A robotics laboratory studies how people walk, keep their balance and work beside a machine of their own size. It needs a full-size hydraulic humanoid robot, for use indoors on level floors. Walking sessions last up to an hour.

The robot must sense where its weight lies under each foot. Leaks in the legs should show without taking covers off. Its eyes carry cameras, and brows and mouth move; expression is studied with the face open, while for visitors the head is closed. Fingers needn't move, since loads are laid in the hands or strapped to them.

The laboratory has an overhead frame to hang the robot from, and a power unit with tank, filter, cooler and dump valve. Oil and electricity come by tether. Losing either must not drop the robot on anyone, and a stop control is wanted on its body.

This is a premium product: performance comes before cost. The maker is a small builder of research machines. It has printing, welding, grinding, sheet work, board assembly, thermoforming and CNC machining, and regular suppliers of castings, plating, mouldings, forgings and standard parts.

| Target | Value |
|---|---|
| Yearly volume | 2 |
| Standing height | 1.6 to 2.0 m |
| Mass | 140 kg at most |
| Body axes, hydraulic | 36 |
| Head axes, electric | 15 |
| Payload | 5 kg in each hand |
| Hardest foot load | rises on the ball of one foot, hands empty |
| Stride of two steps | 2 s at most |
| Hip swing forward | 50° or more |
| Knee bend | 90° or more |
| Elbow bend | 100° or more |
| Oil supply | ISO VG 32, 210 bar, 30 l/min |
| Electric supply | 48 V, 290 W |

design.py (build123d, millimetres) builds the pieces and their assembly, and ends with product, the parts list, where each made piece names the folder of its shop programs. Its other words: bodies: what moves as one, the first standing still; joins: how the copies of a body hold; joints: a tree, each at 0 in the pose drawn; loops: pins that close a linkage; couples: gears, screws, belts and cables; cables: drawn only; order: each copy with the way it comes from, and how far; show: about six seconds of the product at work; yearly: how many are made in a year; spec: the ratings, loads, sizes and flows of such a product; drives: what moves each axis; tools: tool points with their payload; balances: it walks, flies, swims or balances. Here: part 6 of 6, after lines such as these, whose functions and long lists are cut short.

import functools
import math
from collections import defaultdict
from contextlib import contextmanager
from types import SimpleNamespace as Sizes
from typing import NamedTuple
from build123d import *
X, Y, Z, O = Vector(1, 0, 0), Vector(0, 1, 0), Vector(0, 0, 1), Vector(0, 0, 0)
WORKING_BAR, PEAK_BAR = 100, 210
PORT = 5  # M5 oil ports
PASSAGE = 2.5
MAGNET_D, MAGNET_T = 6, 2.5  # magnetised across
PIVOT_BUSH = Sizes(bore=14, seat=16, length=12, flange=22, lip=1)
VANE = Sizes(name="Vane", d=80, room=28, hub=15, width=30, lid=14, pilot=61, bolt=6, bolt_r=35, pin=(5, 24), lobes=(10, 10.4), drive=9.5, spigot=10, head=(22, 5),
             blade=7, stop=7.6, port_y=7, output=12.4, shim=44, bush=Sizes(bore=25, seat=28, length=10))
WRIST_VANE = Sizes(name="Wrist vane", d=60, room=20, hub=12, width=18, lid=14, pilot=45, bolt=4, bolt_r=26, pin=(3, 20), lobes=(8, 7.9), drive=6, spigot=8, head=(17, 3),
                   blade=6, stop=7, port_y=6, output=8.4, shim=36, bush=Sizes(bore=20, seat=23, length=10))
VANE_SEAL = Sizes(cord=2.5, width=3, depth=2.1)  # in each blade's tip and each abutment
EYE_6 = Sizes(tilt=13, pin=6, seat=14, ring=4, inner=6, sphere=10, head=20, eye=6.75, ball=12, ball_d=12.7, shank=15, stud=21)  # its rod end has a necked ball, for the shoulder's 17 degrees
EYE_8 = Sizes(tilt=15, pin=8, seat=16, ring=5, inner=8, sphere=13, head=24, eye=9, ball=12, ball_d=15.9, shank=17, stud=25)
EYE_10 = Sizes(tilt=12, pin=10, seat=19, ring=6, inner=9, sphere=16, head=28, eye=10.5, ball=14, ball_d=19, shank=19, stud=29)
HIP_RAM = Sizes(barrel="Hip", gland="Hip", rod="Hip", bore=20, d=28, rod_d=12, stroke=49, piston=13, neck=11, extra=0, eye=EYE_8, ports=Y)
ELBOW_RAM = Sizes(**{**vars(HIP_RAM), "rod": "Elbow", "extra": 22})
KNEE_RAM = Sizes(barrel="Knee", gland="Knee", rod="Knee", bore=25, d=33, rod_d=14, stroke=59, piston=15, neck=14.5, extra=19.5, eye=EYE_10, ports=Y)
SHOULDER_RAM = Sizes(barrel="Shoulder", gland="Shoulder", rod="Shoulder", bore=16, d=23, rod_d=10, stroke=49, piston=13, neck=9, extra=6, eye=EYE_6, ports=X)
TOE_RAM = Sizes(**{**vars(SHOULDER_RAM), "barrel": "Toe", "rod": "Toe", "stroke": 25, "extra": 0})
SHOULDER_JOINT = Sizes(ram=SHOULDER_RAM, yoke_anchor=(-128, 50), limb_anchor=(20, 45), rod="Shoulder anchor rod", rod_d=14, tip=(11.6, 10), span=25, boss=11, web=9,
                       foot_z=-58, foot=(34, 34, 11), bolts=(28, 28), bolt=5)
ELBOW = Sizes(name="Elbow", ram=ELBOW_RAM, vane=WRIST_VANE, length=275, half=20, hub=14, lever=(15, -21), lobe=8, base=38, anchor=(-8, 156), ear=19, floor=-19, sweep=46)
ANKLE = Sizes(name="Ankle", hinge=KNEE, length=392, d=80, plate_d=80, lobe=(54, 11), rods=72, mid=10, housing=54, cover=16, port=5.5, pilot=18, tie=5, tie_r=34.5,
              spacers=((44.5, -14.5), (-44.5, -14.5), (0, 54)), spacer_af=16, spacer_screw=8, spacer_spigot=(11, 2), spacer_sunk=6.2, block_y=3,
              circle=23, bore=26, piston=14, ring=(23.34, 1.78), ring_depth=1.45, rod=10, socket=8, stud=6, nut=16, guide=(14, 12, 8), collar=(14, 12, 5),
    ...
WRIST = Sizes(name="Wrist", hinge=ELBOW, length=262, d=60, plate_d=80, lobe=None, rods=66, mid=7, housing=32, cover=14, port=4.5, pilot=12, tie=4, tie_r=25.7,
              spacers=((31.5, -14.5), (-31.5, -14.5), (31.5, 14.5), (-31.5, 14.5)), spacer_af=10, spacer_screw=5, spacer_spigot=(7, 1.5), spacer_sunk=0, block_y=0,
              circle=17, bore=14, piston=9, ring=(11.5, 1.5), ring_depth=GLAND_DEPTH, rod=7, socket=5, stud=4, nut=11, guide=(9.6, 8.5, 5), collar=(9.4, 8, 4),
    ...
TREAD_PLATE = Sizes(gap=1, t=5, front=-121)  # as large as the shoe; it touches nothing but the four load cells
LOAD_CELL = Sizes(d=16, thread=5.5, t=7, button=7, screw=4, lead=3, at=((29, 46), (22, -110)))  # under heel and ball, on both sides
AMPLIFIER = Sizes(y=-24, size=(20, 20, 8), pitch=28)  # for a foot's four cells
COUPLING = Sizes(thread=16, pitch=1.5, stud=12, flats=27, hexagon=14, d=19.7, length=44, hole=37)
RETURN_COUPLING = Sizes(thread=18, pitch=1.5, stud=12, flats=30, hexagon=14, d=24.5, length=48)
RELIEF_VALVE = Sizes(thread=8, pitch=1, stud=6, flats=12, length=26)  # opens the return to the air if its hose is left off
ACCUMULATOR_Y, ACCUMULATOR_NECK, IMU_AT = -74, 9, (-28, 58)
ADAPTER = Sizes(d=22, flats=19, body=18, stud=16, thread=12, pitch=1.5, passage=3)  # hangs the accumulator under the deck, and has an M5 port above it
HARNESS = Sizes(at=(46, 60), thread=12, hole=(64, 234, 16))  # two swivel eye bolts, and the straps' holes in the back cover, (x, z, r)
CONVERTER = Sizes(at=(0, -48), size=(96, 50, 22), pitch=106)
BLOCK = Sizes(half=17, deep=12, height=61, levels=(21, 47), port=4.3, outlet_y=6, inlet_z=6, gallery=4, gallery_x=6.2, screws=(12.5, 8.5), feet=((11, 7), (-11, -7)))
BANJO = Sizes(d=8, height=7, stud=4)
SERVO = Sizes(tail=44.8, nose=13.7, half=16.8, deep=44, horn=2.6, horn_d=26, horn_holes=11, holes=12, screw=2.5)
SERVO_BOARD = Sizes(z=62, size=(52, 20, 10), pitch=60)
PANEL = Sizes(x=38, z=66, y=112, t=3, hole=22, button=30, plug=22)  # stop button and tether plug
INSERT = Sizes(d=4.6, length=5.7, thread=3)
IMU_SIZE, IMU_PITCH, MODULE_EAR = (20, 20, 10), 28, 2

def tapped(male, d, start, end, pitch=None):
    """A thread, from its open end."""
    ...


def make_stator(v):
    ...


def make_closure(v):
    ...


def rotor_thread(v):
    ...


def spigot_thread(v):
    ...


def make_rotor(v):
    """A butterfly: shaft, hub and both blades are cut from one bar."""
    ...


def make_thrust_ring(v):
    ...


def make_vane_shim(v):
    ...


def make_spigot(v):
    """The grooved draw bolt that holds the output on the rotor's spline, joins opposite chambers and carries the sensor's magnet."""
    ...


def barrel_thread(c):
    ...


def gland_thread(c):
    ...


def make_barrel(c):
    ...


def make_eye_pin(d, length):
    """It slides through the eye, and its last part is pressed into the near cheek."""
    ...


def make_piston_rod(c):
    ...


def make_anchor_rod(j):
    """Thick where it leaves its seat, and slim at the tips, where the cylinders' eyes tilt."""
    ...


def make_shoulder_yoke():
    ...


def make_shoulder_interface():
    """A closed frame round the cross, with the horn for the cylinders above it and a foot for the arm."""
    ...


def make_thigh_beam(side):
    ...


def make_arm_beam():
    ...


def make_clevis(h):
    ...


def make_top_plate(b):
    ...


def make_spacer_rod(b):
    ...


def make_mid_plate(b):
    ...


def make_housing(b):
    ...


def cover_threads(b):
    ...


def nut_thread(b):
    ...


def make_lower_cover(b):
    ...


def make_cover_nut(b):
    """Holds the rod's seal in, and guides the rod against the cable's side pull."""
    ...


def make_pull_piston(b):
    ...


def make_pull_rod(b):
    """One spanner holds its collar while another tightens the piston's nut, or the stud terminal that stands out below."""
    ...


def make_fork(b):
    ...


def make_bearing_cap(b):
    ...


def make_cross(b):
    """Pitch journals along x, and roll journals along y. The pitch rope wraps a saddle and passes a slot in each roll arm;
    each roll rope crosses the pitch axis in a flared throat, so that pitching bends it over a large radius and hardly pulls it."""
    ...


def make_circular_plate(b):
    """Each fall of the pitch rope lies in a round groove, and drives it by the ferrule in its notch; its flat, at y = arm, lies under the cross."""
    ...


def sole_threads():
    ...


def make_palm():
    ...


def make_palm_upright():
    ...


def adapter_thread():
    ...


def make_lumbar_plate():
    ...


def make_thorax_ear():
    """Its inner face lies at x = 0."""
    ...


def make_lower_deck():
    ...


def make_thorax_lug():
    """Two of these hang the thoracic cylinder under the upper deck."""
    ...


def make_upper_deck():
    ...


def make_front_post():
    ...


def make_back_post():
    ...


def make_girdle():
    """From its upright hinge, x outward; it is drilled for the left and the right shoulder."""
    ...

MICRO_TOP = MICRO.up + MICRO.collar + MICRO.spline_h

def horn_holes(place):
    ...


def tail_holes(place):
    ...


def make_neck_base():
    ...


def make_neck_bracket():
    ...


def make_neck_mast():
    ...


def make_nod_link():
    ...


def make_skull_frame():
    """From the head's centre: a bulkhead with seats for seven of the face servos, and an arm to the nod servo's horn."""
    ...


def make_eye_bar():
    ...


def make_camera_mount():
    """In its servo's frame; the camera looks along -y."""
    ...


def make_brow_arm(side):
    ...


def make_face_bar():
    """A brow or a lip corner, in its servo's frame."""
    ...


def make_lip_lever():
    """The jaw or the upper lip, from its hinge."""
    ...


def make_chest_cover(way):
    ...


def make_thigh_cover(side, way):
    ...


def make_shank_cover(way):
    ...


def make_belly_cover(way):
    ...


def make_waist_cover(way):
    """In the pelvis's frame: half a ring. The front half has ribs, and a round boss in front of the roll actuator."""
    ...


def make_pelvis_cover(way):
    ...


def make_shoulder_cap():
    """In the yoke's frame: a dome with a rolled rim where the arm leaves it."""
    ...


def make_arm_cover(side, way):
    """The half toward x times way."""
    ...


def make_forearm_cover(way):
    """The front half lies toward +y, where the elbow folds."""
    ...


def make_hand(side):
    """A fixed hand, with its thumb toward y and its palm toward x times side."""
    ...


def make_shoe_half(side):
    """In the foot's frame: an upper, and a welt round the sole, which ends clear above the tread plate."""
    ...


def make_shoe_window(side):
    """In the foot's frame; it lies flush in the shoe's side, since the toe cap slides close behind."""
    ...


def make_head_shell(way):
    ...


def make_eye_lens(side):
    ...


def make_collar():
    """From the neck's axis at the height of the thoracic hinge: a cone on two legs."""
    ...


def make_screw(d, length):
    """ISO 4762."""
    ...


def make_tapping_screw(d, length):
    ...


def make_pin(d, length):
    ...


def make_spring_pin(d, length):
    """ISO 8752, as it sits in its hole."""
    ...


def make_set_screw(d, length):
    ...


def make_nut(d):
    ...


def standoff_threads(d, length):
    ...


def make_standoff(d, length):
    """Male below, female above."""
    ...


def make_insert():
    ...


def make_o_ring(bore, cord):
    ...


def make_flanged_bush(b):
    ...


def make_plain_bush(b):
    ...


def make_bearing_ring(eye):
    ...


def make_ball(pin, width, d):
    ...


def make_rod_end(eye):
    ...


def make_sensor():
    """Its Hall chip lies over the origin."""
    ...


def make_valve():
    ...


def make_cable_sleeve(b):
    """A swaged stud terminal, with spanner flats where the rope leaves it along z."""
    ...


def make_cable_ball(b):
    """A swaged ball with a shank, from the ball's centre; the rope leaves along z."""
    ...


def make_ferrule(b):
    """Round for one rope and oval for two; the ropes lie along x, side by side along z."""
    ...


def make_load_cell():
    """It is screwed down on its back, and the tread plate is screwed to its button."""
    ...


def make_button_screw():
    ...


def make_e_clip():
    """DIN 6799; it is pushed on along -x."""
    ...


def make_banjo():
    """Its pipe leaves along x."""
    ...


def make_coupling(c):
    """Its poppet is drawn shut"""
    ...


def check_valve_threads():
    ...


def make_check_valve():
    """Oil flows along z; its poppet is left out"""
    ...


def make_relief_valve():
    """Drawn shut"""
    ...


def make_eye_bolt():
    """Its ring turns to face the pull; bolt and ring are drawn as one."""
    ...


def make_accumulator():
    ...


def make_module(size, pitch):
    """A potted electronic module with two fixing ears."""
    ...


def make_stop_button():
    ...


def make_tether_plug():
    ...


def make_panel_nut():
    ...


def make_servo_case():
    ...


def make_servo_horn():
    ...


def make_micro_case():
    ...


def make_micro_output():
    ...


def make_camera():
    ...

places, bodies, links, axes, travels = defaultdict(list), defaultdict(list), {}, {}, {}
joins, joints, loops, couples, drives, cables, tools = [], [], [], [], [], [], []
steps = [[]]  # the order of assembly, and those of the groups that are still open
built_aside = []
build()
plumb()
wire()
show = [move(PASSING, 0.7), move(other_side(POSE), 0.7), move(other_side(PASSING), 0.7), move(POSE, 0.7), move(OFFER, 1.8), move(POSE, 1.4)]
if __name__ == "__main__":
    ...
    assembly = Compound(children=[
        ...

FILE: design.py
        *[place * make_shoe_half(1) for place in places["Left shoe half"]],  # Left shoe half
        *[place * make_shoe_window(1) for place in places["Left shoe window"]],  # Left shoe window
        *[place * make_shoe_half(-1) for place in places["Right shoe half"]],  # Right shoe half
        *[place * make_shoe_window(-1) for place in places["Right shoe window"]],  # Right shoe window
        *[place * make_thigh_beam(-1) for place in places["Right thigh beam"]],  # Right thigh beam
        *[place * make_lumbar_plate() for place in places["Lumbar plate"]],  # Lumbar plate
        *[place * make_lower_deck() for place in places["Lower deck"]],  # Lower deck
        *[place * make_thorax_ear() for place in places["Thorax ear"]],  # Thorax ear
        *[place * make_front_post() for place in places["Front post"]],  # Front post
        *[place * make_back_post() for place in places["Back post"]],  # Back post
        *[place * make_upper_deck() for place in places["Upper deck"]],  # Upper deck
        *[place * make_thorax_lug() for place in places["Thorax lug"]],  # Thorax lug
        *[place * make_eye_pin(6, 20) for place in places["Eye pin 6x20"]],  # Eye pin 6x20
        *[place * make_girdle() for place in places["Girdle"]],  # Girdle
        *[place * make_eye_pin(8, 28) for place in places["Eye pin 8x28"]],  # Eye pin 8x28
        *[place * make_shoulder_yoke() for place in places["Shoulder yoke"]],  # Shoulder yoke
        *[place * make_anchor_rod(SHOULDER_JOINT) for place in places["Shoulder anchor rod"]],  # Shoulder anchor rod
        *[place * make_shoulder_interface() for place in places["Shoulder interface"]],  # Shoulder interface
        *[place * make_arm_beam() for place in places["Arm beam"]],  # Arm beam
        *[place * make_barrel(SHOULDER_RAM) for place in places["Shoulder barrel"]],  # Shoulder barrel
        *[place * make_piston_rod(SHOULDER_RAM) for place in places["Shoulder piston rod"]],  # Shoulder piston rod
        *[place * make_piston_rod(ELBOW_RAM) for place in places["Elbow piston rod"]],  # Elbow piston rod
        *[place * make_eye_pin(8, 40) for place in places["Eye pin 8x40"]],  # Eye pin 8x40
        *[place * make_clevis(ELBOW) for place in places["Elbow clevis"]],  # Elbow clevis
        *[place * make_closure(WRIST_VANE) for place in places["Wrist vane closure"]],  # Wrist vane closure
        *[place * make_stator(WRIST_VANE) for place in places["Wrist vane stator"]],  # Wrist vane stator
        *[place * make_rotor(WRIST_VANE) for place in places["Wrist vane rotor"]],  # Wrist vane rotor
        *[place * make_vane_shim(WRIST_VANE) for place in places["Wrist vane shim"]],  # Wrist vane shim
        *[place * make_thrust_ring(WRIST_VANE) for place in places["Wrist vane thrust ring"]],  # Wrist vane thrust ring
        *[place * make_top_plate(WRIST) for place in places["Wrist top plate"]],  # Wrist top plate
        *[place * make_spacer_rod(WRIST) for place in places["Wrist spacer rod"]],  # Wrist spacer rod
        *[place * make_spigot(WRIST_VANE) for place in places["Wrist vane spigot"]],  # Wrist vane spigot
        *[place * make_mid_plate(WRIST) for place in places["Wrist mid plate"]],  # Wrist mid plate
        *[place * make_lower_cover(WRIST) for place in places["Wrist lower cover"]],  # Wrist lower cover
        *[place * make_cover_nut(WRIST) for place in places["Wrist cover nut"]],  # Wrist cover nut
        *[place * make_pull_rod(WRIST) for place in places["Wrist pull rod"]],  # Wrist pull rod
        *[place * make_pull_piston(WRIST) for place in places["Wrist pull piston"]],  # Wrist pull piston
        *[place * make_housing(WRIST) for place in places["Wrist housing"]],  # Wrist housing
        *[place * make_fork(WRIST) for place in places["Wrist fork"]],  # Wrist fork
        *[place * make_cross(WRIST) for place in places["Wrist cross"]],  # Wrist cross
        *[place * make_circular_plate(WRIST) for place in places["Wrist circular plate"]],  # Wrist circular plate
        *[place * make_bearing_cap(WRIST) for place in places["Wrist bearing cap"]],  # Wrist bearing cap
        *[place * make_palm_upright() for place in places["Palm upright"]],  # Palm upright
        *[place * make_palm() for place in places["Palm"]],  # Palm
        *[place * make_arm_cover(1, 1) for place in places["Left outer arm cover"]],  # Left outer arm cover
        *[place * make_arm_cover(1, -1) for place in places["Left inner arm cover"]],  # Left inner arm cover
        *[place * make_forearm_cover(1) for place in places["Front forearm cover"]],  # Front forearm cover
        *[place * make_forearm_cover(-1) for place in places["Back forearm cover"]],  # Back forearm cover
        *[place * make_shoulder_cap() for place in places["Shoulder cap"]],  # Shoulder cap
        *[place * make_hand(1) for place in places["Left hand"]],  # Left hand
        *[place * make_arm_cover(-1, -1) for place in places["Right outer arm cover"]],  # Right outer arm cover
        *[place * make_arm_cover(-1, 1) for place in places["Right inner arm cover"]],  # Right inner arm cover
        *[place * make_hand(-1) for place in places["Right hand"]],  # Right hand
        *[place * make_neck_base() for place in places["Neck base"]],  # Neck base
        *[place * make_neck_bracket() for place in places["Neck bracket"]],  # Neck bracket
        *[place * make_collar() for place in places["Collar"]],  # Collar
        *[place * make_neck_mast() for place in places["Neck mast"]],  # Neck mast
        *[place * make_nod_link() for place in places["Nod link"]],  # Nod link
        *[place * make_skull_frame() for place in places["Skull frame"]],  # Skull frame
        *[place * make_lip_lever() for place in places["Lip lever"]],  # Lip lever
        *[place * make_eye_bar() for place in places["Eye bar"]],  # Eye bar
        *[place * make_camera_mount() for place in places["Camera mount"]],  # Camera mount
        *[place * make_brow_arm(1) for place in places["Left brow arm"]],  # Left brow arm
        *[place * make_face_bar() for place in places["Face bar"]],  # Face bar
        *[place * make_brow_arm(-1) for place in places["Right brow arm"]],  # Right brow arm
        *[place * make_head_shell(-1) for place in places["Front head shell"]],  # Front head shell
        *[place * make_eye_lens(1) for place in places["Left eye lens"]],  # Left eye lens
        *[place * make_eye_lens(-1) for place in places["Right eye lens"]],  # Right eye lens
        *[place * make_head_shell(1) for place in places["Back head shell"]],  # Back head shell
        *[place * make_waist_cover(-1) for place in places["Front waist cover"]],  # Front waist cover
        *[place * make_pelvis_cover(-1) for place in places["Front pelvis cover"]],  # Front pelvis cover
        *[place * make_belly_cover(-1) for place in places["Front belly cover"]],  # Front belly cover
        *[place * make_chest_cover(-1) for place in places["Front chest cover"]],  # Front chest cover
        *[place * make_thigh_cover(1, -1) for place in places["Left front thigh cover"]],  # Left front thigh cover
        *[place * make_shank_cover(-1) for place in places["Front shank cover"]],  # Front shank cover
        *[place * make_thigh_cover(-1, -1) for place in places["Right front thigh cover"]],  # Right front thigh cover
        *[place * make_waist_cover(1) for place in places["Back waist cover"]],  # Back waist cover
        *[place * make_pelvis_cover(1) for place in places["Back pelvis cover"]],  # Back pelvis cover
        *[place * make_belly_cover(1) for place in places["Back belly cover"]],  # Back belly cover
        *[place * make_chest_cover(1) for place in places["Back chest cover"]],  # Back chest cover
        *[place * make_thigh_cover(1, 1) for place in places["Left back thigh cover"]],  # Left back thigh cover
        *[place * make_shank_cover(1) for place in places["Back shank cover"]],  # Back shank cover
        *[place * make_thigh_cover(-1, 1) for place in places["Right back thigh cover"]],  # Right back thigh cover
        *[place * make_accumulator() for place in places["Accumulator"]],  # Accumulator
        *[place * make_sensor() for place in places["Angle sensor"]],  # Angle sensor
        *[place * make_cable_ball(ANKLE) for place in places["Ankle cable ball"]],  # Ankle cable ball
        *[place * make_ferrule(ANKLE) for place in places["Ankle cable ferrule"]],  # Ankle cable ferrule
        *[place * make_cable_sleeve(ANKLE) for place in places["Ankle cable sleeve"]],  # Ankle cable sleeve
        *[place * make_banjo() for place in places["Banjo"]],  # Banjo
        *[place * make_ball(EYE_6.pin, EYE_6.inner, EYE_6.sphere) for place in places["Bearing ball 6"]],  # Bearing ball 6
        *[place * make_ball(EYE_8.pin, EYE_8.inner, EYE_8.sphere) for place in places["Bearing ball 8"]],  # Bearing ball 8
        *[place * make_ball(EYE_10.pin, EYE_10.inner, EYE_10.sphere) for place in places["Bearing ball 10"]],  # Bearing ball 10
        *[place * make_bearing_ring(EYE_6) for place in places["Bearing ring 6"]],  # Bearing ring 6
        *[place * make_bearing_ring(EYE_8) for place in places["Bearing ring 8"]],  # Bearing ring 8
        *[place * make_bearing_ring(EYE_10) for place in places["Bearing ring 10"]],  # Bearing ring 10
        *[place * make_module(AMPLIFIER.size, AMPLIFIER.pitch) for place in places["Bridge amplifier"]],  # Bridge amplifier
        *[place * make_button_screw() for place in places["Button screw"]],  # Button screw
        *[place * make_camera() for place in places["Camera"]],  # Camera
        *[place * make_o_ring(6.5, 1.5) for place in places["Capped ring 6.5x1.5"]],  # Capped ring 6.5x1.5
        *[place * make_o_ring(9.5, 1.5) for place in places["Capped ring 9.5x1.5"]],  # Capped ring 9.5x1.5
        *[place * make_o_ring(11.5, 1.5) for place in places["Capped ring 11.5x1.5"]],  # Capped ring 11.5x1.5
        *[place * make_o_ring(13.5, 1.5) for place in places["Capped ring 13.5x1.5"]],  # Capped ring 13.5x1.5
        *[place * make_o_ring(17.5, 1.5) for place in places["Capped ring 17.5x1.5"]],  # Capped ring 17.5x1.5
        *[place * make_o_ring(22.5, 1.5) for place in places["Capped ring 22.5x1.5"]],  # Capped ring 22.5x1.5
        *[place * make_o_ring(23.34, 1.78) for place in places["Capped ring 23.34x1.78"]],  # Capped ring 23.34x1.78
        *[place * make_check_valve() for place in places["Check valve"]],  # Check valve
        *[place * make_e_clip() for place in places["E-clip"]],  # E-clip
        *[place * make_eye_bolt() for place in places["Eye bolt"]],  # Eye bolt
        *[place * make_flanged_bush(WRIST.bush) for place in places["Flanged bush 8x9.5"]],  # Flanged bush 8x9.5
        *[place * make_flanged_bush(ANKLE.bush) for place in places["Flanged bush 12x12"]],  # Flanged bush 12x12
        *[place * make_flanged_bush(PIVOT_BUSH) for place in places["Flanged bush 14x12"]],  # Flanged bush 14x12
        *[place * make_module(IMU_SIZE, IMU_PITCH) for place in places["Inertial unit"]],  # Inertial unit
        *[place * make_load_cell() for place in places["Load cell"]],  # Load cell
        *[place * make_pin(MAGNET_D, MAGNET_T) for place in places["Magnet"]],  # Magnet
        *[place * make_micro_case() for place in places["Micro servo case"]],  # Micro servo case
        *[place * make_micro_output() for place in places["Micro servo output"]],  # Micro servo output
        *[place * make_servo_case() for place in places["Neck servo case"]],  # Neck servo case
        *[place * make_servo_horn() for place in places["Neck servo horn"]],  # Neck servo horn
        *[place * make_nut(4) for place in places["Nut M4"]],  # Nut M4
        *[place * make_nut(6) for place in places["Nut M6"]],  # Nut M6
        *[place * make_o_ring(4, 1.5) for place in places["O-ring 4x1.5"]],  # O-ring 4x1.5
        *[place * make_o_ring(4.5, 1.5) for place in places["O-ring 4.5x1.5"]],  # O-ring 4.5x1.5
        *[place * make_o_ring(5.5, 1.5) for place in places["O-ring 5.5x1.5"]],  # O-ring 5.5x1.5
        *[place * make_o_ring(7.5, 1.5) for place in places["O-ring 7.5x1.5"]],  # O-ring 7.5x1.5
        *[place * make_o_ring(14, 1.5) for place in places["O-ring 14x1.5"]],  # O-ring 14x1.5
        *[place * make_o_ring(15.5, 1.5) for place in places["O-ring 15.5x1.5"]],  # O-ring 15.5x1.5
        *[place * make_o_ring(18, 1.5) for place in places["O-ring 18x1.5"]],  # O-ring 18x1.5
        *[place * make_o_ring(23, 1.5) for place in places["O-ring 23x1.5"]],  # O-ring 23x1.5
        *[place * make_o_ring(27.5, 1.5) for place in places["O-ring 27.5x1.5"]],  # O-ring 27.5x1.5
        *[place * make_o_ring(42.5, 1.5) for place in places["O-ring 42.5x1.5"]],  # O-ring 42.5x1.5

        *[place * make_o_ring(58.5, 1.5) for place in places["O-ring 58.5x1.5"]],  # O-ring 58.5x1.5
        *[place * make_coupling(COUPLING) for place in places["Oil coupling"]],  # Oil coupling
        *[place * make_panel_nut() for place in places["Panel nut"]],  # Panel nut
        *[place * make_plain_bush(WRIST_VANE.bush) for place in places["Plain bush 20"]],  # Plain bush 20
        *[place * make_plain_bush(VANE.bush) for place in places["Plain bush 25"]],  # Plain bush 25
        *[place * make_set_screw(PORT, 5) for place in places["Port plug"]],  # Port plug
        *[place * make_module(CONVERTER.size, CONVERTER.pitch) for place in places["Power module"]],  # Power module
        *[place * make_valve() for place in places["Pull valve"]],  # Pull valve
        *[place * make_relief_valve() for place in places["Relief valve"]],  # Relief valve
        *[place * make_coupling(RETURN_COUPLING) for place in places["Return coupling"]],  # Return coupling
        *[place * make_rod_end(EYE_6) for place in places["Rod end 6"]],  # Rod end 6
        *[place * make_rod_end(EYE_8) for place in places["Rod end 8"]],  # Rod end 8
        *[place * make_rod_end(EYE_10) for place in places["Rod end 10"]],  # Rod end 10
        *[place * make_ball(EYE_6.pin, EYE_6.ball, EYE_6.ball_d) for place in places["Rod end ball 6"]],  # Rod end ball 6
        *[place * make_ball(EYE_8.pin, EYE_8.ball, EYE_8.ball_d) for place in places["Rod end ball 8"]],  # Rod end ball 8
        *[place * make_ball(EYE_10.pin, EYE_10.ball, EYE_10.ball_d) for place in places["Rod end ball 10"]],  # Rod end ball 10
        *[place * make_screw(2, 6) for place in places["Screw M2x6"]],  # Screw M2x6
        *[place * make_screw(2.5, 6) for place in places["Screw M2.5x6"]],  # Screw M2.5x6
        *[place * make_screw(2.5, 8) for place in places["Screw M2.5x8"]],  # Screw M2.5x8
        *[place * make_screw(3, 6) for place in places["Screw M3x6"]],  # Screw M3x6
        *[place * make_screw(3, 8) for place in places["Screw M3x8"]],  # Screw M3x8
        *[place * make_screw(3, 10) for place in places["Screw M3x10"]],  # Screw M3x10
        *[place * make_screw(3, 16) for place in places["Screw M3x16"]],  # Screw M3x16
        *[place * make_screw(3, 18) for place in places["Screw M3x18"]],  # Screw M3x18
        *[place * make_screw(4, 6) for place in places["Screw M4x6"]],  # Screw M4x6
        *[place * make_screw(4, 8) for place in places["Screw M4x8"]],  # Screw M4x8
        *[place * make_screw(4, 10) for place in places["Screw M4x10"]],  # Screw M4x10
        *[place * make_screw(4, 12) for place in places["Screw M4x12"]],  # Screw M4x12
        *[place * make_screw(4, 16) for place in places["Screw M4x16"]],  # Screw M4x16
        *[place * make_screw(4, 18) for place in places["Screw M4x18"]],  # Screw M4x18
        *[place * make_screw(4, 35) for place in places["Screw M4x35"]],  # Screw M4x35
        *[place * make_screw(4, 50) for place in places["Screw M4x50"]],  # Screw M4x50
        *[place * make_screw(4, 60) for place in places["Screw M4x60"]],  # Screw M4x60
        *[place * make_screw(5, 16) for place in places["Screw M5x16"]],  # Screw M5x16
        *[place * make_screw(5, 18) for place in places["Screw M5x18"]],  # Screw M5x18
        *[place * make_screw(5, 20) for place in places["Screw M5x20"]],  # Screw M5x20
        *[place * make_screw(5, 30) for place in places["Screw M5x30"]],  # Screw M5x30
        *[place * make_screw(5, 90) for place in places["Screw M5x90"]],  # Screw M5x90
        *[place * make_screw(6, 16) for place in places["Screw M6x16"]],  # Screw M6x16
        *[place * make_screw(6, 20) for place in places["Screw M6x20"]],  # Screw M6x20
        *[place * make_screw(6, 25) for place in places["Screw M6x25"]],  # Screw M6x25
        *[place * make_screw(6, 60) for place in places["Screw M6x60"]],  # Screw M6x60
        *[place * make_screw(6, 65) for place in places["Screw M6x65"]],  # Screw M6x65
        *[place * make_screw(8, 20) for place in places["Screw M8x20"]],  # Screw M8x20
        *[place * make_screw(8, 25) for place in places["Screw M8x25"]],  # Screw M8x25
        *[place * make_screw(8, 30) for place in places["Screw M8x30"]],  # Screw M8x30
        *[place * make_module(SERVO_BOARD.size, SERVO_BOARD.pitch) for place in places["Servo board"]],  # Servo board
        *[place * make_valve() for place in places["Servo valve"]],  # Servo valve
        *[place * make_spring_pin(3, 10) for place in places["Spring pin 3x10"]],  # Spring pin 3x10
        *[place * make_spring_pin(3, 20) for place in places["Spring pin 3x20"]],  # Spring pin 3x20
        *[place * make_spring_pin(5, 20) for place in places["Spring pin 5x20"]],  # Spring pin 5x20
        *[place * make_spring_pin(5, 24) for place in places["Spring pin 5x24"]],  # Spring pin 5x24
        *[place * make_standoff(3, 6) for place in places["Standoff M3x6"]],  # Standoff M3x6
        *[place * make_standoff(3, 8) for place in places["Standoff M3x8"]],  # Standoff M3x8
        *[place * make_standoff(4, 10) for place in places["Standoff M4x10"]],  # Standoff M4x10
        *[place * make_standoff(4, 12) for place in places["Standoff M4x12"]],  # Standoff M4x12
        *[place * make_standoff(4, 20) for place in places["Standoff M4x20"]],  # Standoff M4x20
        *[place * make_standoff(4, 27) for place in places["Standoff M4x27"]],  # Standoff M4x27
        *[place * make_standoff(4, 35) for place in places["Standoff M4x35"]],  # Standoff M4x35
        *[place * make_standoff(4, 45) for place in places["Standoff M4x45"]],  # Standoff M4x45
        *[place * make_stop_button() for place in places["Stop button"]],  # Stop button
        *[place * make_set_screw(4, 10) for place in places["Stop screw M4x10"]],  # Stop screw M4x10
        *[place * make_set_screw(4, 16) for place in places["Stop screw M4x16"]],  # Stop screw M4x16
        *[place * make_set_screw(6, 12) for place in places["Stop screw M6x12"]],  # Stop screw M6x12
        *[place * make_set_screw(6, 30) for place in places["Stop screw M6x30"]],  # Stop screw M6x30
        *[place * make_tapping_screw(2.2, 8) for place in places["Tapping screw 2.2x8"]],  # Tapping screw 2.2x8
        *[place * make_tapping_screw(2.9, 10) for place in places["Tapping screw 2.9x10"]],  # Tapping screw 2.9x10
        *[place * make_tapping_screw(2.9, 12) for place in places["Tapping screw 2.9x12"]],  # Tapping screw 2.9x12
        *[place * make_tether_plug() for place in places["Tether plug"]],  # Tether plug
        *[place * make_insert() for place in places["Threaded insert"]],  # Threaded insert
        *[place * make_pin(VANE_SEAL.cord, VANE.width) for place in places["Vane seal"]],  # Vane seal
        *[place * make_cable_ball(WRIST) for place in places["Wrist cable ball"]],  # Wrist cable ball
        *[place * make_ferrule(WRIST) for place in places["Wrist cable ferrule"]],  # Wrist cable ferrule
        *[place * make_cable_sleeve(WRIST) for place in places["Wrist cable sleeve"]],  # Wrist cable sleeve
        *[place * make_pin(VANE_SEAL.cord, WRIST_VANE.width) for place in places["Wrist vane seal"]],  # Wrist vane seal
    ])

STEEL = {"material": "alloy steel 42CrMo4", "finish": "nickel"}
CHROMED = {"material": "alloy steel 42CrMo4", "finish": "chrome"}
ALUMINIUM = {"material": "aluminium 7075-T6", "finish": "anodised aluminium"}
BRONZE = {"material": "phosphor bronze", "finish": "bronze"}
NYLON = {"material": "PA12", "finish": "white plastic"}
TREAD = {"material": "rubber", "finish": "dark grey rubber"}
LAMINATE = {"material": "FR4", "finish": "green"}
CLEAR_SHEET = {"material": "PETG", "finish": "clear"}
FROSTED_SHEET = {"material": "PETG", "finish": "frosted clear"}
PEARL = {"material": "PA12", "finish": "#dcd8d4 paint"}
GREY = {"material": "PA12", "finish": "#b4b0ac paint"}
BLUE = {"material": "PA12", "finish": "#7fa9c6 paint"}
DARK = {"material": "PA12", "finish": "#666463 paint"}
TINTED = {"material": "resin", "finish": "#2f7fa6 plastic"}  # a clear resin, dyed and unpainted: the cameras see out, and the dark head doesn't show through

product = {
    "name": "HYDROiD hydraulic humanoid robot",
    "yearly": 2,
    "pieces": {
        "Pelvis deck": {"folder": "pelvis_deck", **STEEL},
        "Waist bracket": {"folder": "waist_bracket", **STEEL},
        "Keel": {"folder": "keel", **STEEL},
        "Manifold": {"folder": "manifold", **STEEL},
        "Accumulator adapter": {"folder": "accumulator_adapter", **STEEL, "threads": [adapter_thread()]},
        "Valve block": {"folder": "valve_block", **STEEL},
        "Blanking plate": {"folder": "blanking_plate", **ALUMINIUM},
        "Network board": {"folder": "network_board", **LAMINATE},
        "Processor board": {"folder": "processor_board", **LAMINATE},
        "Connector board": {"folder": "connector_board", **LAMINATE},
        "Vane closure": {"folder": "vane_closure", **STEEL},
        "Vane stator": {"folder": "vane_stator", **STEEL},
        "Vane rotor": {"folder": "vane_rotor", **STEEL, "threads": [rotor_thread(VANE)]},
        "Vane shim": {"folder": "vane_shim", **BRONZE},
        "Vane thrust ring": {"folder": "vane_thrust_ring", **BRONZE},
        "Hip yoke": {"folder": "hip_yoke", **STEEL},
        "Hip anchor rod": {"folder": "hip_anchor_rod", **STEEL},
        "Vane spigot": {"folder": "vane_spigot", **STEEL, "threads": [spigot_thread(VANE)]},
        "Magnet stub": {"folder": "magnet_stub", **ALUMINIUM},
        "Cross block": {"folder": "cross_block", **STEEL},
        "Trunnion": {"folder": "trunnion", **STEEL},
        "Magnet cup": {"folder": "magnet_cup", **ALUMINIUM},
        "Hip interface": {"folder": "hip_interface", **STEEL},
        "Thigh plate": {"folder": "thigh_plate", **STEEL},
        "Left thigh beam": {"folder": "left_thigh_beam", **STEEL},
        "Hip barrel": {"folder": "hip_barrel", **STEEL, "threads": [barrel_thread(HIP_RAM)]},
        "Hip piston rod": {"folder": "hip_piston_rod", **CHROMED},
        "Hip gland": {"folder": "hip_gland", **BRONZE, "threads": [gland_thread(HIP_RAM)]},
        "Knee barrel": {"folder": "knee_barrel", **STEEL, "threads": [barrel_thread(KNEE_RAM)]},
        "Knee piston rod": {"folder": "knee_piston_rod", **CHROMED},
        "Knee gland": {"folder": "knee_gland", **BRONZE, "threads": [gland_thread(KNEE_RAM)]},
        "Eye pin 10x50": {"folder": "eye_pin_10x50", **STEEL},
        "Knee clevis": {"folder": "knee_clevis", **STEEL},
        "Ankle top plate": {"folder": "ankle_top_plate", **STEEL},
        "Ankle spacer rod": {"folder": "ankle_spacer_rod", **ALUMINIUM},
        "Ankle mid plate": {"folder": "ankle_mid_plate", **STEEL},
        "Ankle lower cover": {"folder": "ankle_lower_cover", **ALUMINIUM, "threads": cover_threads(ANKLE)},
        "Ankle cover nut": {"folder": "ankle_cover_nut", **BRONZE, "threads": [nut_thread(ANKLE)]},
        "Ankle pull rod": {"folder": "ankle_pull_rod", **CHROMED},
        "Ankle pitch rod": {"folder": "ankle_pitch_rod", **CHROMED},
        "Ankle rope pin": {"folder": "ankle_rope_pin", **STEEL},
        "Ankle pull piston": {"folder": "ankle_pull_piston", **BRONZE},
        "Ankle housing": {"folder": "ankle_housing", **ALUMINIUM},
        "Ankle fork": {"folder": "ankle_fork", **STEEL},
        "Ankle cross": {"folder": "ankle_cross", **STEEL},
        "Ankle circular plate": {"folder": "ankle_circular_plate", **STEEL},
        "Ankle bearing cap": {"folder": "ankle_bearing_cap", **ALUMINIUM},
        "Heel upright": {"folder": "heel_upright", **STEEL},
        "Front upright": {"folder": "front_upright", **STEEL},
        "Sole": {"folder": "sole", **STEEL, "threads": sole_threads()},
        "Toe": {"folder": "toe", **STEEL},
        "Tread plate": {"folder": "tread_plate", **STEEL},
        "Tread": {"folder": "tread", **TREAD},
        "Toe tread": {"folder": "toe_tread", **TREAD},
        "Toe barrel": {"folder": "toe_barrel", **STEEL, "threads": [barrel_thread(TOE_RAM)]},
        "Toe piston rod": {"folder": "toe_piston_rod", **CHROMED},
        "Shoulder gland": {"folder": "shoulder_gland", **BRONZE, "threads": [gland_thread(SHOULDER_RAM)]},
        "Eye pin 6x24": {"folder": "eye_pin_6x24", **STEEL},
        "Toe cap": {"folder": "toe_cap", **GREY},
        "Left shoe half": {"folder": "left_shoe_half", **GREY},
        "Left shoe window": {"folder": "left_shoe_window", **CLEAR_SHEET},
        "Right shoe half": {"folder": "right_shoe_half", **GREY},
        "Right shoe window": {"folder": "right_shoe_window", **CLEAR_SHEET},
        "Right thigh beam": {"folder": "right_thigh_beam", **STEEL},
        "Lumbar plate": {"folder": "lumbar_plate", **STEEL},
        "Lower deck": {"folder": "lower_deck", **STEEL},
        "Thorax ear": {"folder": "thorax_ear", **STEEL},
        "Front post": {"folder": "front_post", **STEEL},
        "Back post": {"folder": "back_post", **STEEL},
        "Upper deck": {"folder": "upper_deck", **STEEL},
        "Thorax lug": {"folder": "thorax_lug", **STEEL},
        "Eye pin 6x20": {"folder": "eye_pin_6x20", **STEEL},
        "Girdle": {"folder": "girdle", **STEEL},
        "Eye pin 8x28": {"folder": "eye_pin_8x28", **STEEL},
        "Shoulder yoke": {"folder": "shoulder_yoke", **STEEL},
        "Shoulder anchor rod": {"folder": "shoulder_anchor_rod", **STEEL},
        "Shoulder interface": {"folder": "shoulder_interface", **STEEL},
        "Arm beam": {"folder": "arm_beam", **STEEL},
        "Shoulder barrel": {"folder": "shoulder_barrel", **STEEL, "threads": [barrel_thread(SHOULDER_RAM)]},
        "Shoulder piston rod": {"folder": "shoulder_piston_rod", **CHROMED},
        "Elbow piston rod": {"folder": "elbow_piston_rod", **CHROMED},
        "Eye pin 8x40": {"folder": "eye_pin_8x40", **STEEL},
        "Elbow clevis": {"folder": "elbow_clevis", **STEEL},
        "Wrist vane closure": {"folder": "wrist_vane_closure", **STEEL},
        "Wrist vane stator": {"folder": "wrist_vane_stator", **STEEL},
        "Wrist vane rotor": {"folder": "wrist_vane_rotor", **STEEL, "threads": [rotor_thread(WRIST_VANE)]},
        "Wrist vane shim": {"folder": "wrist_vane_shim", **BRONZE},
        "Wrist vane thrust ring": {"folder": "wrist_vane_thrust_ring", **BRONZE},
        "Wrist top plate": {"folder": "wrist_top_plate", **ALUMINIUM},
        "Wrist spacer rod": {"folder": "wrist_spacer_rod", **ALUMINIUM},
        "Wrist vane spigot": {"folder": "wrist_vane_spigot", **STEEL, "threads": [spigot_thread(WRIST_VANE)]},
        "Wrist mid plate": {"folder": "wrist_mid_plate", **ALUMINIUM},
        "Wrist lower cover": {"folder": "wrist_lower_cover", **ALUMINIUM, "threads": cover_threads(WRIST)},
        "Wrist cover nut": {"folder": "wrist_cover_nut", **BRONZE, "threads": [nut_thread(WRIST)]},
        "Wrist pull rod": {"folder": "wrist_pull_rod", **CHROMED},
        "Wrist pull piston": {"folder": "wrist_pull_piston", **BRONZE},
        "Wrist housing": {"folder": "wrist_housing", **ALUMINIUM},
        "Wrist fork": {"folder": "wrist_fork", **ALUMINIUM},
        "Wrist cross": {"folder": "wrist_cross", **STEEL},
        "Wrist circular plate": {"folder": "wrist_circular_plate", **ALUMINIUM},
        "Wrist bearing cap": {"folder": "wrist_bearing_cap", **ALUMINIUM},
        "Palm upright": {"folder": "palm_upright", **ALUMINIUM},
        "Palm": {"folder": "palm", **ALUMINIUM},
        "Left outer arm cover": {"folder": "left_outer_arm_cover", **PEARL},
        "Left inner arm cover": {"folder": "left_inner_arm_cover", **PEARL},
        "Front forearm cover": {"folder": "front_forearm_cover", **PEARL},
        "Back forearm cover": {"folder": "back_forearm_cover", **PEARL},
        "Shoulder cap": {"folder": "shoulder_cap", **PEARL},
        "Left hand": {"folder": "left_hand", **PEARL},
        "Right outer arm cover": {"folder": "right_outer_arm_cover", **PEARL},
        "Right inner arm cover": {"folder": "right_inner_arm_cover", **PEARL},
        "Right hand": {"folder": "right_hand", **PEARL},
        "Neck base": {"folder": "neck_base", **ALUMINIUM},
        "Neck bracket": {"folder": "neck_bracket", **ALUMINIUM},
        "Collar": {"folder": "collar", **DARK},
        "Neck mast": {"folder": "neck_mast", **ALUMINIUM},
        "Nod link": {"folder": "nod_link", **ALUMINIUM},
        "Skull frame": {"folder": "skull_frame", **NYLON},
        "Lip lever": {"folder": "lip_lever", **NYLON},
        "Eye bar": {"folder": "eye_bar", **NYLON},
        "Camera mount": {"folder": "camera_mount", **NYLON},
        "Left brow arm": {"folder": "left_brow_arm", **NYLON},
        "Face bar": {"folder": "face_bar", **NYLON},
        "Right brow arm": {"folder": "right_brow_arm", **NYLON},
        "Front head shell": {"folder": "front_head_shell", **PEARL},
        "Left eye lens": {"folder": "left_eye_lens", **TINTED},
        "Right eye lens": {"folder": "right_eye_lens", **TINTED},
        "Back head shell": {"folder": "back_head_shell", **PEARL},
        "Front waist cover": {"folder": "front_waist_cover", **BLUE},
        "Front pelvis cover": {"folder": "front_pelvis_cover", **GREY},
        "Front belly cover": {"folder": "front_belly_cover", **PEARL},
        "Front chest cover": {"folder": "front_chest_cover", **FROSTED_SHEET},
        "Left front thigh cover": {"folder": "left_front_thigh_cover", **CLEAR_SHEET},
        "Front shank cover": {"folder": "front_shank_cover", **CLEAR_SHEET},
        "Right front thigh cover": {"folder": "right_front_thigh_cover", **CLEAR_SHEET},
        "Back waist cover": {"folder": "back_waist_cover", **BLUE},
        "Back pelvis cover": {"folder": "back_pelvis_cover", **GREY},
        "Back belly cover": {"folder": "back_belly_cover", **PEARL},
        "Back chest cover": {"folder": "back_chest_cover", **FROSTED_SHEET},
        "Left back thigh cover": {"folder": "left_back_thigh_cover", **CLEAR_SHEET},
        "Back shank cover": {"folder": "back_shank_cover", **CLEAR_SHEET},
        "Right back thigh cover": {"folder": "right_back_thigh_cover", **CLEAR_SHEET},
        "Accumulator": {"bought": "diaphragm accumulator 0.1 l, 250 bar, stud M12x1.5 with seal", "material": "steel", "finish": "dark grey paint", "grams": 800, "threads": [tapped(True, ADAPTER.thread, Z * ACCUMULATOR_NECK, O, ADAPTER.pitch)]},
        "Angle sensor": {"bought": "contactless Hall angle sensor, 12 bit, 5 V, potted", "material": "PBT", "finish": "black plastic", "grams": 3},
        "Ankle cable ball": {"bought": "swaged ball end 11 with one shank, for 4 mm wire rope", "material": "stainless steel 316", "finish": "steel"},
        "Ankle cable ferrule": {"bought": "pressed oval ferrule 9 x 13 x 18 for doubled 4 mm wire rope", "material": "stainless steel 316", "finish": "steel"},
        "Ankle cable sleeve": {"bought": "swaged stud terminal M6, A4-80, shank 7.5 x 36 with spanner flats, for 4 mm wire rope", "material": "stainless steel 316", "finish": "steel", "threads": [tapped(True, ANKLE.stud, Z * -1.6 * ANKLE.stud, O)]},
        "Banjo": {"bought": "banjo fitting M5 for 3 mm pipe or 2 mm bore hose, 250 bar, with its hollow screw and two sealing washers", "material": "steel", "finish": "brass", "grams": 4, "threads": [tapped(True, PORT, Z * -BANJO.stud, O)]},
        "Bearing ball 6": {"bought": "spherical plain bearing ISO 12240 GE6", "material": "bearing steel", "finish": "chrome"},
        "Bearing ball 8": {"bought": "spherical plain bearing ISO 12240 GE8", "material": "bearing steel", "finish": "chrome"},
        "Bearing ball 10": {"bought": "spherical plain bearing ISO 12240 GE10", "material": "bearing steel", "finish": "chrome"},
        "Bearing ring 6": {"bought": "spherical plain bearing ISO 12240 GE6", "material": "bearing steel", "finish": "steel"},
        "Bearing ring 8": {"bought": "spherical plain bearing ISO 12240 GE8", "material": "bearing steel", "finish": "steel"},
        "Bearing ring 10": {"bought": "spherical plain bearing ISO 12240 GE10", "material": "bearing steel", "finish": "steel"},
        "Bridge amplifier": {"bought": "strain gauge amplifier, 4 bridges, 5 V, RS-485, potted", "material": "aluminium", "finish": "black plastic", "grams": 8},
        "Button screw": {"bought": "ISO7380 M4x10"},
        "Camera": {"bought": "serial camera module 5 V with M12 lens", "material": "ABS", "finish": "black plastic", "grams": 14},
        "Capped ring 6.5x1.5": {"bought": "PTFE-capped O-ring 6.5 x 1.5, for an O-ring's groove, 250 bar", "material": "rubber NBR", "finish": "black rubber"},
        "Capped ring 9.5x1.5": {"bought": "PTFE-capped O-ring 9.5 x 1.5, for an O-ring's groove, 250 bar", "material": "rubber NBR", "finish": "black rubber"},
        "Capped ring 11.5x1.5": {"bought": "PTFE-capped O-ring 11.5 x 1.5, for an O-ring's groove, 250 bar", "material": "rubber NBR", "finish": "black rubber"},
        "Capped ring 13.5x1.5": {"bought": "PTFE-capped O-ring 13.5 x 1.5, for an O-ring's groove, 250 bar", "material": "rubber NBR", "finish": "black rubber"},
        "Capped ring 17.5x1.5": {"bought": "PTFE-capped O-ring 17.5 x 1.5, for an O-ring's groove, 250 bar", "material": "rubber NBR", "finish": "black rubber"},
        "Capped ring 22.5x1.5": {"bought": "PTFE-capped O-ring 22.5 x 1.5, for an O-ring's groove, 250 bar", "material": "rubber NBR", "finish": "black rubber"},
        "Capped ring 23.34x1.78": {"bought": "PTFE-capped O-ring 23.34 x 1.78, for an O-ring's groove, 250 bar", "material": "rubber NBR", "finish": "black rubber"},
        "Check valve": {"bought": "in-line check valve, 250 bar, 40 l/min, opens at 5 bar, stud M16x1.5 with seal to port M18x1.5", "material": "steel", "finish": "zinc steel", "grams": 150, "threads": check_valve_threads()},
        "E-clip": {"bought": "DIN6799 8"},
        "Eye bolt": {"bought": "swivel eye bolt M12 x 18, 750 kg in any direction, forged steel, zinc-plated", "material": "steel", "finish": "zinc steel", "grams": 200, "threads": [tapped(True, HARNESS.thread, Z * -18, O)]},
        "Flanged bush 8x9.5": {"bought": "flanged composite bush 8 x 10 x 9.5, flange 15", "material": "mild steel strip with sintered bronze and PTFE lining", "finish": "tin-plated steel"},
        "Flanged bush 12x12": {"bought": "flanged composite bush 12 x 14 x 12, flange 20", "material": "mild steel strip with sintered bronze and PTFE lining", "finish": "tin-plated steel"},
        "Flanged bush 14x12": {"bought": "flanged composite bush 14 x 16 x 12, flange 22", "material": "mild steel strip with sintered bronze and PTFE lining", "finish": "tin-plated steel"},
        "Inertial unit": {"bought": "inertial measurement unit, 6 axes, 5 V", "material": "aluminium", "finish": "black plastic", "grams": 12},
        "Load cell": {"bought": "tension and compression load cell, body M16x1, button tapped M4, 2.5 kN, side loads to 1 kN, full bridge", "material": "stainless steel 17-4PH", "finish": "steel", "grams": 9,
                      "threads": [tapped(True, LOAD_CELL.d, Z * LOAD_CELL.thread, O, 1), tapped(False, LOAD_CELL.screw, Z * -TREAD_PLATE.gap, Z * (LOAD_CELL.t - 2))]},
        "Magnet": {"bought": "MAGNET 6x2.5"},
        "Micro servo case": {"bought": "hobby servo micro 13 g, metal gears, 0.18 N m", "material": "PA6-GF30", "finish": "black plastic", "grams": 12.5},
        "Micro servo output": {"bought": "hobby servo micro 13 g, metal gears, 0.18 N m", "material": "brass", "finish": "brass", "grams": 0.5, "threads": [tapped(False, 2, Z * MICRO_TOP, Z * (MICRO_TOP - 4.5))]},
        "Neck servo case": {"bought": "smart servo 12 V, geared 272:1, 10.6 N m, with absolute encoder", "material": "aluminium", "finish": "black plastic", "grams": 155, "threads": [tapped(False, SERVO.screw, hole, hole + X * 5) for hole in tail_holes(Location())]},
        "Neck servo horn": {"bought": "smart servo 12 V, geared 272:1, 10.6 N m, with absolute encoder", "material": "aluminium", "finish": "aluminium", "grams": 10, "threads": [tapped(False, SERVO.screw, hole, hole - Z * 2.5) for hole in horn_holes(Location())]},
        "Nut M4": {"bought": "ISO4032 M4"},
        "Nut M6": {"bought": "ISO4032 M6"},
        "O-ring 4x1.5": {"bought": "ORING 4x1.5", "material": "rubber NBR"},
        "O-ring 4.5x1.5": {"bought": "ORING 4.5x1.5", "material": "rubber NBR"},
        "O-ring 5.5x1.5": {"bought": "ORING 5.5x1.5", "material": "rubber NBR"},
        "O-ring 7.5x1.5": {"bought": "ORING 7.5x1.5", "material": "rubber NBR"},
        "O-ring 14x1.5": {"bought": "ORING 14x1.5", "material": "rubber NBR"},
        "O-ring 15.5x1.5": {"bought": "ORING 15.5x1.5", "material": "rubber NBR"},
        "O-ring 18x1.5": {"bought": "ORING 18x1.5", "material": "rubber NBR"},
        "O-ring 23x1.5": {"bought": "ORING 23x1.5", "material": "rubber NBR"},
        "O-ring 27.5x1.5": {"bought": "ORING 27.5x1.5", "material": "rubber NBR"},
        "O-ring 42.5x1.5": {"bought": "ORING 42.5x1.5", "material": "rubber NBR"},
        "O-ring 58.5x1.5": {"bought": "ORING 58.5x1.5", "material": "rubber NBR"},
        "Oil coupling": {"bought": "flat-face quick coupling nipple ISO 16028 size 10, 250 bar, stud M16x1.5 with seal", "material": "steel", "finish": "zinc steel", "grams": 110, "threads": [tapped(True, COUPLING.thread, Z * -COUPLING.stud, O, COUPLING.pitch)]},
        "Panel nut": {"bought": "panel nut M22x1", "material": "brass", "finish": "nickel", "grams": 6, "threads": [tapped(False, PANEL.hole, O, Z * 3, 1)]},
        "Plain bush 20": {"bought": "wrapped composite bush 20 x 23 x 10", "material": "mild steel strip with sintered bronze and PTFE lining", "finish": "tin-plated steel"},
        "Plain bush 25": {"bought": "wrapped composite bush 25 x 28 x 10", "material": "mild steel strip with sintered bronze and PTFE lining", "finish": "tin-plated steel"},
        "Port plug": {"bought": "ISO4026 M5x5"},
        "Power module": {"bought": "DC converter 48 V to 24 V 6 A, 12 V 10 A and 6 V 8 A, with fuses and stop relay", "material": "aluminium", "finish": "aluminium", "grams": 260},
        "Pull valve": {"bought": "two-stage flapper servo valve, 210 bar, 7 l/min, 10 mA, work ports open to return at null, with its port seals and a pressure sensor in each work port", "material": "aluminium", "finish": "aluminium", "grams": 95},
        "Relief valve": {"bought": "relief valve, opens to the air at 30 bar, 15 l/min, stud M8x1 with seal", "material": "steel", "finish": "zinc steel", "grams": 25, "threads": [tapped(True, RELIEF_VALVE.thread, Z * -RELIEF_VALVE.stud, O, RELIEF_VALVE.pitch)]},
        "Return coupling": {"bought": "flat-face quick coupling nipple ISO 16028 size 12, 250 bar, stud M18x1.5 with seal", "material": "steel", "finish": "zinc steel", "grams": 170, "threads": [tapped(True, RETURN_COUPLING.thread, Z * -RETURN_COUPLING.stud, O, RETURN_COUPLING.pitch)]},
        "Rod end 6": {"bought": "rod end M6, male, right-hand, bore 6, necked ball, 19 degrees", "material": "steel", "finish": "zinc steel", "threads": [tapped(True, EYE_6.pin, Z * -(EYE_6.shank + EYE_6.stud), Z * -EYE_6.shank)]},
        "Rod end 8": {"bought": "rod end M8, male, right-hand, bore 8", "material": "steel", "finish": "zinc steel", "threads": [tapped(True, EYE_8.pin, Z * -(EYE_8.shank + EYE_8.stud), Z * -EYE_8.shank)]},
        "Rod end 10": {"bought": "rod end M10, male, right-hand, bore 10", "material": "steel", "finish": "zinc steel", "threads": [tapped(True, EYE_10.pin, Z * -(EYE_10.shank + EYE_10.stud), Z * -EYE_10.shank)]},
        "Rod end ball 6": {"bought": "rod end M6, male, right-hand, bore 6, necked ball, 19 degrees", "material": "bearing steel", "finish": "chrome"},
        "Rod end ball 8": {"bought": "rod end M8, male, right-hand, bore 8", "material": "bearing steel", "finish": "chrome"},
        "Rod end ball 10": {"bought": "rod end M10, male, right-hand, bore 10", "material": "bearing steel", "finish": "chrome"},
        "Screw M2x6": {"bought": "ISO4762 M2x6"},
        "Screw M2.5x6": {"bought": "ISO4762 M2.5x6"},
        "Screw M2.5x8": {"bought": "ISO4762 M2.5x8"},
        "Screw M3x6": {"bought": "ISO4762 M3x6"},
        "Screw M3x8": {"bought": "ISO4762 M3x8"},
        "Screw M3x10": {"bought": "ISO4762 M3x10"},
        "Screw M3x16": {"bought": "ISO4762 M3x16"},
        "Screw M3x18": {"bought": "ISO4762 M3x18"},
        "Screw M4x6": {"bought": "ISO4762 M4x6"},
        "Screw M4x8": {"bought": "ISO4762 M4x8"},
        "Screw M4x10": {"bought": "ISO4762 M4x10"},
        "Screw M4x12": {"bought": "ISO4762 M4x12"},
        "Screw M4x16": {"bought": "ISO4762 M4x16"},
        "Screw M4x18": {"bought": "ISO4762 M4x18"},
        "Screw M4x35": {"bought": "ISO4762 M4x35"},
        "Screw M4x50": {"bought": "ISO4762 M4x50"},
        "Screw M4x60": {"bought": "ISO4762 M4x60"},
        "Screw M5x16": {"bought": "ISO4762 M5x16"},
        "Screw M5x18": {"bought": "ISO4762 M5x18"},
        "Screw M5x20": {"bought": "ISO4762 M5x20"},
        "Screw M5x30": {"bought": "ISO4762 M5x30"},
        "Screw M5x90": {"bought": "ISO4762 M5x90"},
        "Screw M6x16": {"bought": "ISO4762 M6x16"},
        "Screw M6x20": {"bought": "ISO4762 M6x20"},
        "Screw M6x25": {"bought": "ISO4762 M6x25"},
        "Screw M6x60": {"bought": "ISO4762 M6x60"},
        "Screw M6x65": {"bought": "ISO4762 M6x65"},
        "Screw M8x20": {"bought": "ISO4762 M8x20"},
        "Screw M8x25": {"bought": "ISO4762 M8x25"},
        "Screw M8x30": {"bought": "ISO4762 M8x30"},
        "Servo board": {"bought": "servo controller, 11 pulse outputs at 6 V and 4 bus ports at 12 V, serial input", "material": "ABS", "finish": "black plastic", "grams": 16},
        "Servo valve": {"bought": "two-stage flapper servo valve, 210 bar, 7 l/min, 10 mA, with its port seals and a pressure sensor in each work port", "material": "aluminium", "finish": "aluminium", "grams": 95},
        "Spring pin 3x10": {"bought": "slotted spring pin ISO 8752 3 x 10, heavy duty, 6.32 kN", "material": "spring steel", "finish": "oiled spring steel"},
        "Spring pin 3x20": {"bought": "slotted spring pin ISO 8752 3 x 20, heavy duty, 6.32 kN", "material": "spring steel", "finish": "oiled spring steel"},
        "Spring pin 5x20": {"bought": "slotted spring pin ISO 8752 5 x 20, heavy duty, 17.54 kN", "material": "spring steel", "finish": "oiled spring steel"},
        "Spring pin 5x24": {"bought": "slotted spring pin ISO 8752 5 x 24, heavy duty, 17.54 kN", "material": "spring steel", "finish": "oiled spring steel"},
        "Standoff M3x6": {"bought": "hexagon standoff M3 x 6, male and female", "material": "brass", "finish": "nickel", "threads": standoff_threads(3, 6)},
        "Standoff M3x8": {"bought": "hexagon standoff M3 x 8, male and female", "material": "brass", "finish": "nickel", "threads": standoff_threads(3, 8)},
        "Standoff M4x10": {"bought": "hexagon standoff M4 x 10, male and female", "material": "brass", "finish": "nickel", "threads": standoff_threads(4, 10)},
        "Standoff M4x12": {"bought": "hexagon standoff M4 x 12, male and female", "material": "brass", "finish": "nickel", "threads": standoff_threads(4, 12)},
        "Standoff M4x20": {"bought": "hexagon standoff M4 x 20, male and female", "material": "brass", "finish": "nickel", "threads": standoff_threads(4, 20)},
        "Standoff M4x27": {"bought": "hexagon standoff M4 x 27, male and female", "material": "brass", "finish": "nickel", "threads": standoff_threads(4, 27)},
        "Standoff M4x35": {"bought": "hexagon standoff M4 x 35, male and female", "material": "brass", "finish": "nickel", "threads": standoff_threads(4, 35)},
        "Standoff M4x45": {"bought": "hexagon standoff M4 x 45, male and female", "material": "brass", "finish": "nickel", "threads": standoff_threads(4, 45)},

        "Stop button": {"bought": "emergency stop button 22 mm, two break contacts, 24 V 2 A", "material": "PA6", "finish": "red plastic", "grams": 35, "threads": [tapped(True, PANEL.hole, Z * -12, O, 1)]},
        "Stop screw M4x10": {"bought": "ISO4026 M4x10"},
        "Stop screw M4x16": {"bought": "ISO4026 M4x16"},
        "Stop screw M6x12": {"bought": "ISO4026 M6x12"},
        "Stop screw M6x30": {"bought": "ISO4026 M6x30"},
        "Tapping screw 2.2x8": {"bought": "TAPPING 2.2x8"},
        "Tapping screw 2.9x10": {"bought": "TAPPING 2.9x10"},
        "Tapping screw 2.9x12": {"bought": "TAPPING 2.9x12"},
        "Tether plug": {"bought": "panel plug M22, keyed, 2 x 10 A, a stop loop and Ethernet", "material": "brass", "finish": "nickel", "grams": 60, "threads": [tapped(True, PANEL.hole, Z * -12, O, 1)]},
        "Threaded insert": {"bought": "knurled threaded insert M3 for plastics, 4.6 x 5.7", "material": "brass", "finish": "brass", "threads": [tapped(False, INSERT.thread, O, Z * -INSERT.length)]},
        "Vane seal": {"bought": "polyurethane sealing cord 2.5, 90 Shore A, cut to 30", "material": "polyurethane rubber", "finish": "orange rubber"},
        "Wrist cable ball": {"bought": "swaged ball end 6.4 with one shank, for 2.5 mm wire rope", "material": "stainless steel 316", "finish": "steel"},
        "Wrist cable ferrule": {"bought": "pressed stop ferrule 5.5 x 10 for 2.5 mm wire rope", "material": "stainless steel 316", "finish": "steel"},
        "Wrist cable sleeve": {"bought": "swaged stud terminal M4, A4-80, shank 4.8 x 24 with spanner flats, for 2.5 mm wire rope", "material": "stainless steel 316", "finish": "steel", "threads": [tapped(True, WRIST.stud, Z * -1.6 * WRIST.stud, O)]},
        "Wrist vane seal": {"bought": "polyurethane sealing cord 2.5, 90 Shore A, cut to 18", "material": "polyurethane rubber", "finish": "orange rubber"},
    },
    "bodies": dict(bodies),
    "joins": joins,
    "joints": joints,
    "loops": loops,
    "couples": couples,
    # At 100 bar and in the middle of their ranges, the vanes give 168 N m (46 at the wrist); the cylinders, on their weaker side, give hip and waist
    # 146 in yaw and 270 in the other axis, the thorax 157, the shoulder 72 and 120, the elbow 52, the girdle 34 and the toe 28;
    # the knee straightens with 170 (101 when straight, 93 when fully bent) and bends with 117;
    # The power unit, with tank, filter, cooler, relief valve and dump valve, stands beside the robot and gives 30 l/min through the two couplings.
    # Valves and vanes leak about 15 of it; the rest carries a stride of two steps in about 1.7 s, and the accumulator the peaks.
    # A drive's speed is what its valve allows while few others move.
    "drives": drives,
    "tools": tools,
    "balances": True,  # without pressure it sags, so it works and rests on two straps from its eye bolts; the straps are left off
    # Rails, all through the tether's plug at the back of the pelvis:
    #   48 V 6 A from the tether, whose supply is fused and isolated: the power module
    #   24 V 6 A from the power module, by one lead to the waist's network board and one to the thorax's: the 15 controllers, 0.15 A each (0.25 A at most).
    # Each limb's chain has a 1.5 A fuse there, carries 1 A at most
    #   12 V 10 A and 6 V 8 A from the power module to the servo board: the 4 neck servos (2.3 A peak each) and the 11 face servos (0.7 A peak each)
    #   5 V 0.4 A from each controller's connector board: its angle and pressure sensors, the feet's amplifiers, the inertial unit and the cameras
    # Each servo valve (10 mA) hangs on a driver of its mechanism's processor board, each angle sensor on an input of the same board,
    # and each pressure sensor on the connector board's converter. The feet's amplifiers, the inertial unit, the cameras and the servo board speak RS-485.
    # The stop button lies in a loop from the power module's stop relay to the tether: opened, it cuts the servo rails and lets the power unit's
    # dump valve fall open. No joint has a brake: a shut valve holds a cylinder, a vane sinks slowly, and feet and hands go limp.
    "cables": cables,
    "order": built_aside + steps[0],
    "show": show,
    "spec": {"size": [None, None, 1800], "grams": 125000, "volts": 48, "watts": 290,
             "flows": [{"of": "oil", "bar": PEAK_BAR, "bore": PASSAGE, "in": list(links["pelvis block"].point((BLOCK.gallery_x, 0, BLOCK.height - 1))),
                        "out": list(links["pelvis block"].point((BLOCK.half - 1, 0, BLOCK.inlet_z)))}],
             "loads": [{"in": f"{name}-1", "bar": PEAK_BAR} for name in ("Vane stator", "Hip barrel", "Knee barrel", "Shoulder barrel", "Ankle housing", "Wrist housing")]},
}
